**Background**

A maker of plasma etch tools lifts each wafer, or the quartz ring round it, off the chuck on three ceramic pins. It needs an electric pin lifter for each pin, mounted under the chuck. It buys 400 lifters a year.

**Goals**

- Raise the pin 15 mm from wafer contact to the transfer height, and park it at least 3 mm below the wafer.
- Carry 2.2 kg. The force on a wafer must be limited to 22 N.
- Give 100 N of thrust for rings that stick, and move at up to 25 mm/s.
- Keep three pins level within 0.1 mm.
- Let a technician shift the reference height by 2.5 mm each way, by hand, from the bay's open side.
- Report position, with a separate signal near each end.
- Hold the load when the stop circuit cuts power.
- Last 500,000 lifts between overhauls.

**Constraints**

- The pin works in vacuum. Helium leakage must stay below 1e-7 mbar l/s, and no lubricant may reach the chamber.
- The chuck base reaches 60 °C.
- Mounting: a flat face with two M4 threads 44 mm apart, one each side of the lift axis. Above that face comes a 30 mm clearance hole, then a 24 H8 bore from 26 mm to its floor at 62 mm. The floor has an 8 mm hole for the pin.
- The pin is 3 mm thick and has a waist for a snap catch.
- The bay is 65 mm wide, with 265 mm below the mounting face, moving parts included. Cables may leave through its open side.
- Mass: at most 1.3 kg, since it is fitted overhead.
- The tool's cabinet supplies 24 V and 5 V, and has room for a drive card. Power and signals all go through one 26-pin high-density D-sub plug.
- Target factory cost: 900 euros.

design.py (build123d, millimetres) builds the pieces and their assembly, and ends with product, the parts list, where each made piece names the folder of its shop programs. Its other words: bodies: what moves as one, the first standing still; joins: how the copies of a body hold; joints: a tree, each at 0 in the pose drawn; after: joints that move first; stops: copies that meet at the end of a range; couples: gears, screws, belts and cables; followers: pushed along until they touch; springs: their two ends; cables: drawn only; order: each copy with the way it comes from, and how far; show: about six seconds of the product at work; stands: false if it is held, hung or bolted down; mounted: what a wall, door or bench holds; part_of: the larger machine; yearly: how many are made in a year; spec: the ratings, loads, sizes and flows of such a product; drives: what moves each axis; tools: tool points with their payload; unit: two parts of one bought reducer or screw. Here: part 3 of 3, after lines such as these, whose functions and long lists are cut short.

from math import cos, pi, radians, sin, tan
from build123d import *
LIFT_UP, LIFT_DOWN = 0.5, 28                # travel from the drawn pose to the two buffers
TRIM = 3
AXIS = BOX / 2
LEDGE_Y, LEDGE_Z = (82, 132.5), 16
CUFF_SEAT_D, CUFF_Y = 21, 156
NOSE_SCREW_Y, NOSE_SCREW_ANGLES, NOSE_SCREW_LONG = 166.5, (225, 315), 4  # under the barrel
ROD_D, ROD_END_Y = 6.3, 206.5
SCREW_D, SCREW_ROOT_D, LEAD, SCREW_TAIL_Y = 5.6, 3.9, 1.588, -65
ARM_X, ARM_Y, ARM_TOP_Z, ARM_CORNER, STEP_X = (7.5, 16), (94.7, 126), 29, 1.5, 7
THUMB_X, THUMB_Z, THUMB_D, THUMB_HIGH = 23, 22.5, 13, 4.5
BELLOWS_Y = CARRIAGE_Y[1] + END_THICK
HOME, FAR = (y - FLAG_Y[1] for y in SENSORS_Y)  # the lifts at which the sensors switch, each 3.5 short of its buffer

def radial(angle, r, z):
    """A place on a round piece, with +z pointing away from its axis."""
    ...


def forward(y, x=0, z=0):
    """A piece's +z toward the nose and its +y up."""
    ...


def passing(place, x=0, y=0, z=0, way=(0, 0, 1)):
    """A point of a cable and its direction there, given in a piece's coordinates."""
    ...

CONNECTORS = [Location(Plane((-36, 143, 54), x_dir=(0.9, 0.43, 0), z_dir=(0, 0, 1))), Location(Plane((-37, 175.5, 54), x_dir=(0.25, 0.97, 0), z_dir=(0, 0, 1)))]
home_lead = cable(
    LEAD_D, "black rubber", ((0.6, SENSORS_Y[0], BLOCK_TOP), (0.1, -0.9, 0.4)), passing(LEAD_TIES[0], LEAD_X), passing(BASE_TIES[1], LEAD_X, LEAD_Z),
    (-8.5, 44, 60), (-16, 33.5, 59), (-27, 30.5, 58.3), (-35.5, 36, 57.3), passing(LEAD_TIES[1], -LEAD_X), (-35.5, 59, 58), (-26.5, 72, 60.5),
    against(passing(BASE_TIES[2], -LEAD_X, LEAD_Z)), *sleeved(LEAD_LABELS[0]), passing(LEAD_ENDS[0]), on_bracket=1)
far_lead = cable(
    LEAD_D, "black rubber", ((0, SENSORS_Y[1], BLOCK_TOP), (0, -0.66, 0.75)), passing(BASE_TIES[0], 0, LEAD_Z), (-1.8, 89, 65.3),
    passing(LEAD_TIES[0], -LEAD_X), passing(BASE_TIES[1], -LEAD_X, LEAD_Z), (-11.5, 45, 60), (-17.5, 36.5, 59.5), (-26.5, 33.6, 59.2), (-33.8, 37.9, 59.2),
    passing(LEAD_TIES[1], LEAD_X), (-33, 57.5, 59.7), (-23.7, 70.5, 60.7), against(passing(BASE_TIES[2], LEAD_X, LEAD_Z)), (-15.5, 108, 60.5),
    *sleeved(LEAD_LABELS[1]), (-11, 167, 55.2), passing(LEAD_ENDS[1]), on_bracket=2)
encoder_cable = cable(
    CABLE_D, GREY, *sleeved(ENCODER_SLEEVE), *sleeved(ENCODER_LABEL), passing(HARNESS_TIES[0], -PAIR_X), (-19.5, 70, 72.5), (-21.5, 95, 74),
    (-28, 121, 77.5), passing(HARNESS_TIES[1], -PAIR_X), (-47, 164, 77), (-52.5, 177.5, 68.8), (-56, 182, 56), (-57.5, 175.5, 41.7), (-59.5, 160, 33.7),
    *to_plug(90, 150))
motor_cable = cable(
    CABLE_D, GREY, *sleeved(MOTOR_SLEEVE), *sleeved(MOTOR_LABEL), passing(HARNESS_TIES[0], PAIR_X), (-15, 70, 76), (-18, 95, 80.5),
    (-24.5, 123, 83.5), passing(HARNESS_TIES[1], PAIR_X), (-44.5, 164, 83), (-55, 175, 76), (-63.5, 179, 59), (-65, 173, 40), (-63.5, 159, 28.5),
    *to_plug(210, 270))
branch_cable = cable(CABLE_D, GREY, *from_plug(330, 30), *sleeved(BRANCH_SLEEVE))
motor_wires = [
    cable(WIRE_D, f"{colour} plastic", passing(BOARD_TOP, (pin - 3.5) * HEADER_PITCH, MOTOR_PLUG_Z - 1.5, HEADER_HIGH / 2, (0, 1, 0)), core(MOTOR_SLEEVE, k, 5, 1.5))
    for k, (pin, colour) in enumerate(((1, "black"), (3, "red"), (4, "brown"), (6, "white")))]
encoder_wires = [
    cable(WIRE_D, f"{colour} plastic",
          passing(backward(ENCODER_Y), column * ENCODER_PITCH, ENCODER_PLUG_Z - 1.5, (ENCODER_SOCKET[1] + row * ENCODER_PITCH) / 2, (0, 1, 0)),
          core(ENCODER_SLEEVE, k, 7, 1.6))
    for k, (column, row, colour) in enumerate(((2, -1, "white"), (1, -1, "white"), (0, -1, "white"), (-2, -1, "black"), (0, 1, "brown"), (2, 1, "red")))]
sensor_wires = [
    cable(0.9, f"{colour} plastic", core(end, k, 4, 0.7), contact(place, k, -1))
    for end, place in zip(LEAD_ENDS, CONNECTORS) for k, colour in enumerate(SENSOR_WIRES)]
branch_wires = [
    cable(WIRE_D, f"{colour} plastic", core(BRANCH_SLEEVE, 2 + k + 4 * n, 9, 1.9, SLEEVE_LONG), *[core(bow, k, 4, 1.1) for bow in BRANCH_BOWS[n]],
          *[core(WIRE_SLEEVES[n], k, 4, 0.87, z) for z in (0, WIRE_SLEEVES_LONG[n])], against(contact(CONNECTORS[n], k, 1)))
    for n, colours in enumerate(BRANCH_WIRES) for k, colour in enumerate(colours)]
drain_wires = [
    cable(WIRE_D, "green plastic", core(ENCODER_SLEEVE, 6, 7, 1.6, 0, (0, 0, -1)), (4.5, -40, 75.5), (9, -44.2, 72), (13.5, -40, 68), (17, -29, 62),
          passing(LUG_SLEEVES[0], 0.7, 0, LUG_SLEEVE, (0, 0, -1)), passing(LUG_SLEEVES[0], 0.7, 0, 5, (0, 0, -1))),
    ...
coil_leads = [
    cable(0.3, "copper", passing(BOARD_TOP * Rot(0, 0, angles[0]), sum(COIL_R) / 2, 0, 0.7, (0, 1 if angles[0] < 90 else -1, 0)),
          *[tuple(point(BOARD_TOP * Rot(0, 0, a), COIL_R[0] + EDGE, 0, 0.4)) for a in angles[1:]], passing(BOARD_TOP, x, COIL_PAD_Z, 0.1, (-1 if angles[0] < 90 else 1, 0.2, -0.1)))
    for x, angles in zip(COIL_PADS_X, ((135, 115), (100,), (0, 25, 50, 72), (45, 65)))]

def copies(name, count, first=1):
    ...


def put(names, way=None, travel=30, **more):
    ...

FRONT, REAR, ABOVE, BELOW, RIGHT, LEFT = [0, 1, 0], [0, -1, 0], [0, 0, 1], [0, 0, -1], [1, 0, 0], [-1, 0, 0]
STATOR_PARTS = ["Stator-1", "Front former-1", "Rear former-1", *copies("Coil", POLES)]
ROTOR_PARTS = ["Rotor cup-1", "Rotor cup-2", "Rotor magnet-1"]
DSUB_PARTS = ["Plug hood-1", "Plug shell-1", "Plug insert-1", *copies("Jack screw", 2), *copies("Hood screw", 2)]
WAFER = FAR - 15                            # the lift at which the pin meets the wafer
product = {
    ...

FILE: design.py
    # Neither stop of the lift turns. A run into a buffer at full speed builds up 290 N at most, which 0.07 N m undoes
    "stops": [{"joint": "lift", "at": LIFT_UP, "between": ["Upper buffer-1", "Body-1"]},
              {"joint": "lift", "at": -LIFT_DOWN, "between": ["Carriage-1", "Lower buffer-1"]},
              *[{"joint": "trim", "at": way * TRIM, "between": ["Sensor bracket-1", "Lock screw-1"]} for way in (1, -1)]],
    "couples": [{"follows": "rotor", "drive": "lift", "ratio": -360 / LEAD, "between": ["Drive nut-1", "Lead screw-1"], "unit": True}],
    # The bracket's greased block slides in the pocket; the lock screw then holds it with over 150 N against the spring's 17
    "followers": [{"joint": "trim", "between": ["Sensor bracket-1", "Thumbscrew-1"], "toward": 1}],
    "springs": [{"copy": "Trim spring-1", "from": ["frame", [THUMB_X, LEDGE_Y[0], AXIS + THUMB_Z]], "to": ["bracket", [THUMB_X, ARM_Y[0], AXIS + THUMB_Z]]},
                {"copy": "Bellows-1", "from": ["frame", [0, CUFF_Y, AXIS]], "to": ["slide", [0, BELLOWS_Y, AXIS]]}],
    # 0.08 N m running and 0.16 N m at low speed, through a lead of 1.588 mm at 35 % efficiency: 110 and 220 N; 0.008 mm a full step
    "drives": [{"joint": "lift", "by": ["Stator-1", "Rotor cup-1"], "rated": 100, "peak": 200, "speed": 25, "brake": False}],
    # Vacuum (14 N) and the bellows (8 N when stretched) pull the rod forward with less than the bearings' preload.
    # Both beams are open with the pin down. The vane covers HOME's from 6.5 under the wafer upward, and FAR's from the transfer height upward.
    # The drive finds HOME's edge and counts the encoder from there; its current limit keeps the force on a wafer to 22 N
    "tools": [{"on": "Push rod-1", "at": [0, ROD_END_Y, AXIS], "payload_kg": 2.2}],

    # Supply, all from the etch tool's cabinet through the D-sub plug (3 A a pin); the tool's stop circuit cuts the drive's 24 V:
    #   24 V chopper drive, 1.5 A a phase: motor cable, four wires, JST plug, terminal board, coil leads, phases A and B
    #   5 V, 60 mA: encoder cable, six wires (5 V, 0 V, A, /A, B, /B), latching plug, encoder reader
    #   24 V, 2 x 15 mA: branch cable, two four-way connectors, black leads, HOME and FAR sensors (24 V, 0 V, two outputs each)
    #   Shields: two green drain wires to the lug under a flange screw, one to the free lug for the tool's earth stud. There is no brake.
    #   Rod, bellows and body are at the frame's earth; the ceramic lift pin insulates the wafer from them.
    #   The anodising is masked under that lug, in the body's threads and in its seats. The links between the coils of a phase are left out
    "cables": [motor_cable, encoder_cable, branch_cable, home_lead, far_lead, *motor_wires, *encoder_wires, *sensor_wires, *branch_wires, *drain_wires, *coil_leads],
    "order": [
        {"group": "board", "steps": [put("Terminal board-1"), put("Motor socket-1", FRONT, 10)]},
        {"group": "winding", "steps": [put(STATOR_PARTS), put("@board", REAR, 15)]},
        {"group": "carriage", "steps": [
            put("Carriage-1"), put("Upper buffer-1", FRONT, 65), put(copies("Wear ring", 2), in_place="opened"),
            put("Flag-1", ABOVE, 10), put(copies("Flag screw", 2), ABOVE, 25)]},
        {"group": "drive", "steps": [
            put("Rotor shaft-1"), put(ROTOR_PARTS, FRONT, 25),
            put(["Inner ring-1", "Outer ring-1"], REAR, 30), put(["Inner ring-2", "Outer ring-2"], FRONT, 10),
            put(["Drive nut-1", "Lead screw-1"], FRONT, 65), put("@winding", REAR, 65), put("Rear cap-1", REAR, 45),
            put("Wave washer-1", FRONT, 80), put("Bearing shim-1", FRONT, 80), put("Motor flange-1", FRONT, 85), put(copies("Tie screw", 4), REAR, 35),
            put("Encoder base-1", REAR, 35), put("Encoder disc-1", REAR, 30), put("Hub screw-1", BELOW, 10), put("Encoder reader-1", ABOVE, 30),
            put("Encoder cover-1", REAR, 32), put(copies("Encoder screw", 2), REAR, 22),
            put("Collar-1", REAR, 15), put("Collar screw-1", ABOVE, 15),
            put("Lower buffer-1", FRONT, 70), put("Jam nut-1", FRONT, 12), put("@carriage", FRONT, 10)]},
        {"group": "seal", "steps": [
            put(["Bellows flange-1", "Bellows-1", "Bellows end-1"]), put("Push rod-1", FRONT, 55), put("Ring spring-1", FRONT, 5), put("Cuff ring-1", FRONT, 50)]},
        {"group": "nose", "steps": [put("Nose-1"), put("Guide bush-1", REAR, 22), put("Nose ring-1", FRONT, 15), put("Tip spring-1", FRONT, 5)]},
        {"group": "sensors", "steps": [
            put("Sensor bracket-1"), put("Sensor-1", REAR, 10), put("Sensor-2", FRONT, 20),
            put(copies("Sensor washer", 2), FRONT, 15), put(copies("Sensor spring washer", 2), FRONT, 15), put(copies("Sensor screw", 2), FRONT, 38),
            put(copies("Sensor washer", 2, 3), REAR, 10), put(copies("Sensor nut", 2), REAR, 10), put("Tie base-1", ABOVE, 5)]},
        put("Body-1"), put("@drive", REAR, 140),
        put(["Earth lug-1", "Lug sleeve-1"], REAR, 15), put(copies("Flange washer", 4), REAR, 30), put(copies("Flange spring washer", 4), REAR, 30),
        put(copies("Flange screw", 4), REAR, 30),
        put("Cross pin-1", RIGHT, 35), put("Carriage screw-1", BELOW, 30), put("Roller-1", RIGHT, 10), put("Roller-2", LEFT, 10),
        put("Roller clip-1", path=[[0, -5, 0], [10, 0, 0]]), put("Roller clip-2", path=[[0, -5, 0], [-10, 0, 0]]),
        # The rod's tail is locked last, so that the bellows lies untwisted
        put("@seal", FRONT, 60), put("@nose", FRONT, 50),
        *[put(f"Nose screw-{k + 1}", list(passing(forward(0) * radial(angle, 0, 0))[1]), 8) for k, angle in enumerate(NOSE_SCREW_ANGLES)],
        put("Carriage screw-2", ABOVE, 30),
        put("@sensors", ABOVE, 25), put("Trim spring-1", ABOVE, 15), put("Thumbscrew-1", FRONT, 28),
        put("Clamp plate-1", ABOVE, 10), put("Lock washer-1", ABOVE, 10), put("Lock spring washer-1", ABOVE, 10), put("Lock screw-1", ABOVE, 25),
        put(copies("Tie base", 2, 2), ABOVE, 10), put("Motor plug-1", ABOVE, 12), put("Encoder plug-1", ABOVE, 15),
        put(DSUB_PARTS, ABOVE, 60), put(["Shield lug-1", "Lug sleeve-2"], LEFT, 20), put(copies("Sensor socket", 2), ABOVE, 20),
        *[put(f"Sensor plug-{k + 1}", list(passing(place, way=(0, -1, 0))[1]), 8) for k, place in enumerate(CONNECTORS)],
        # The sleeves go on at the bench, before the wires are crimped
        put(["Plug boot-1", *copies("Shrink sleeve", 3), "Long wire sleeve-1", "Short wire sleeve-1"], in_place="threaded"),
        put([*copies("Cable marker", 2), "Bundle marker-1", *copies("Lead marker", 2)], in_place="wound"),
        # The ties are drawn tight once the trim is set
        put(["Bracket tie-1", *copies("Base tie", 2), *copies("Lead tie", 2), *copies("Harness tie", 2), "Bundle tie-1"], in_place="tied"),
    ],
    "show": [{"move": {"lift": HOME}, "seconds": 1.6}, {"move": {"lift": WAFER}, "seconds": 1.5, "steady": True}, {"move": {"lift": WAFER + 1}, "seconds": 0.7},
             {"move": {"lift": FAR}, "seconds": 1.1}, {"move": {"lift": HOME}, "seconds": 1.4}, {"move": {"lift": FAR}, "seconds": 1.4}],
    "stands": False,
    "mounted": ["Body-1"],
    "spec": {"grams": 1050, "volts": 24, "loads": [{"on": "Push rod-1", "newtons": 100, "way": REAR, "at": [0, ROD_END_Y, AXIS]}]},
}
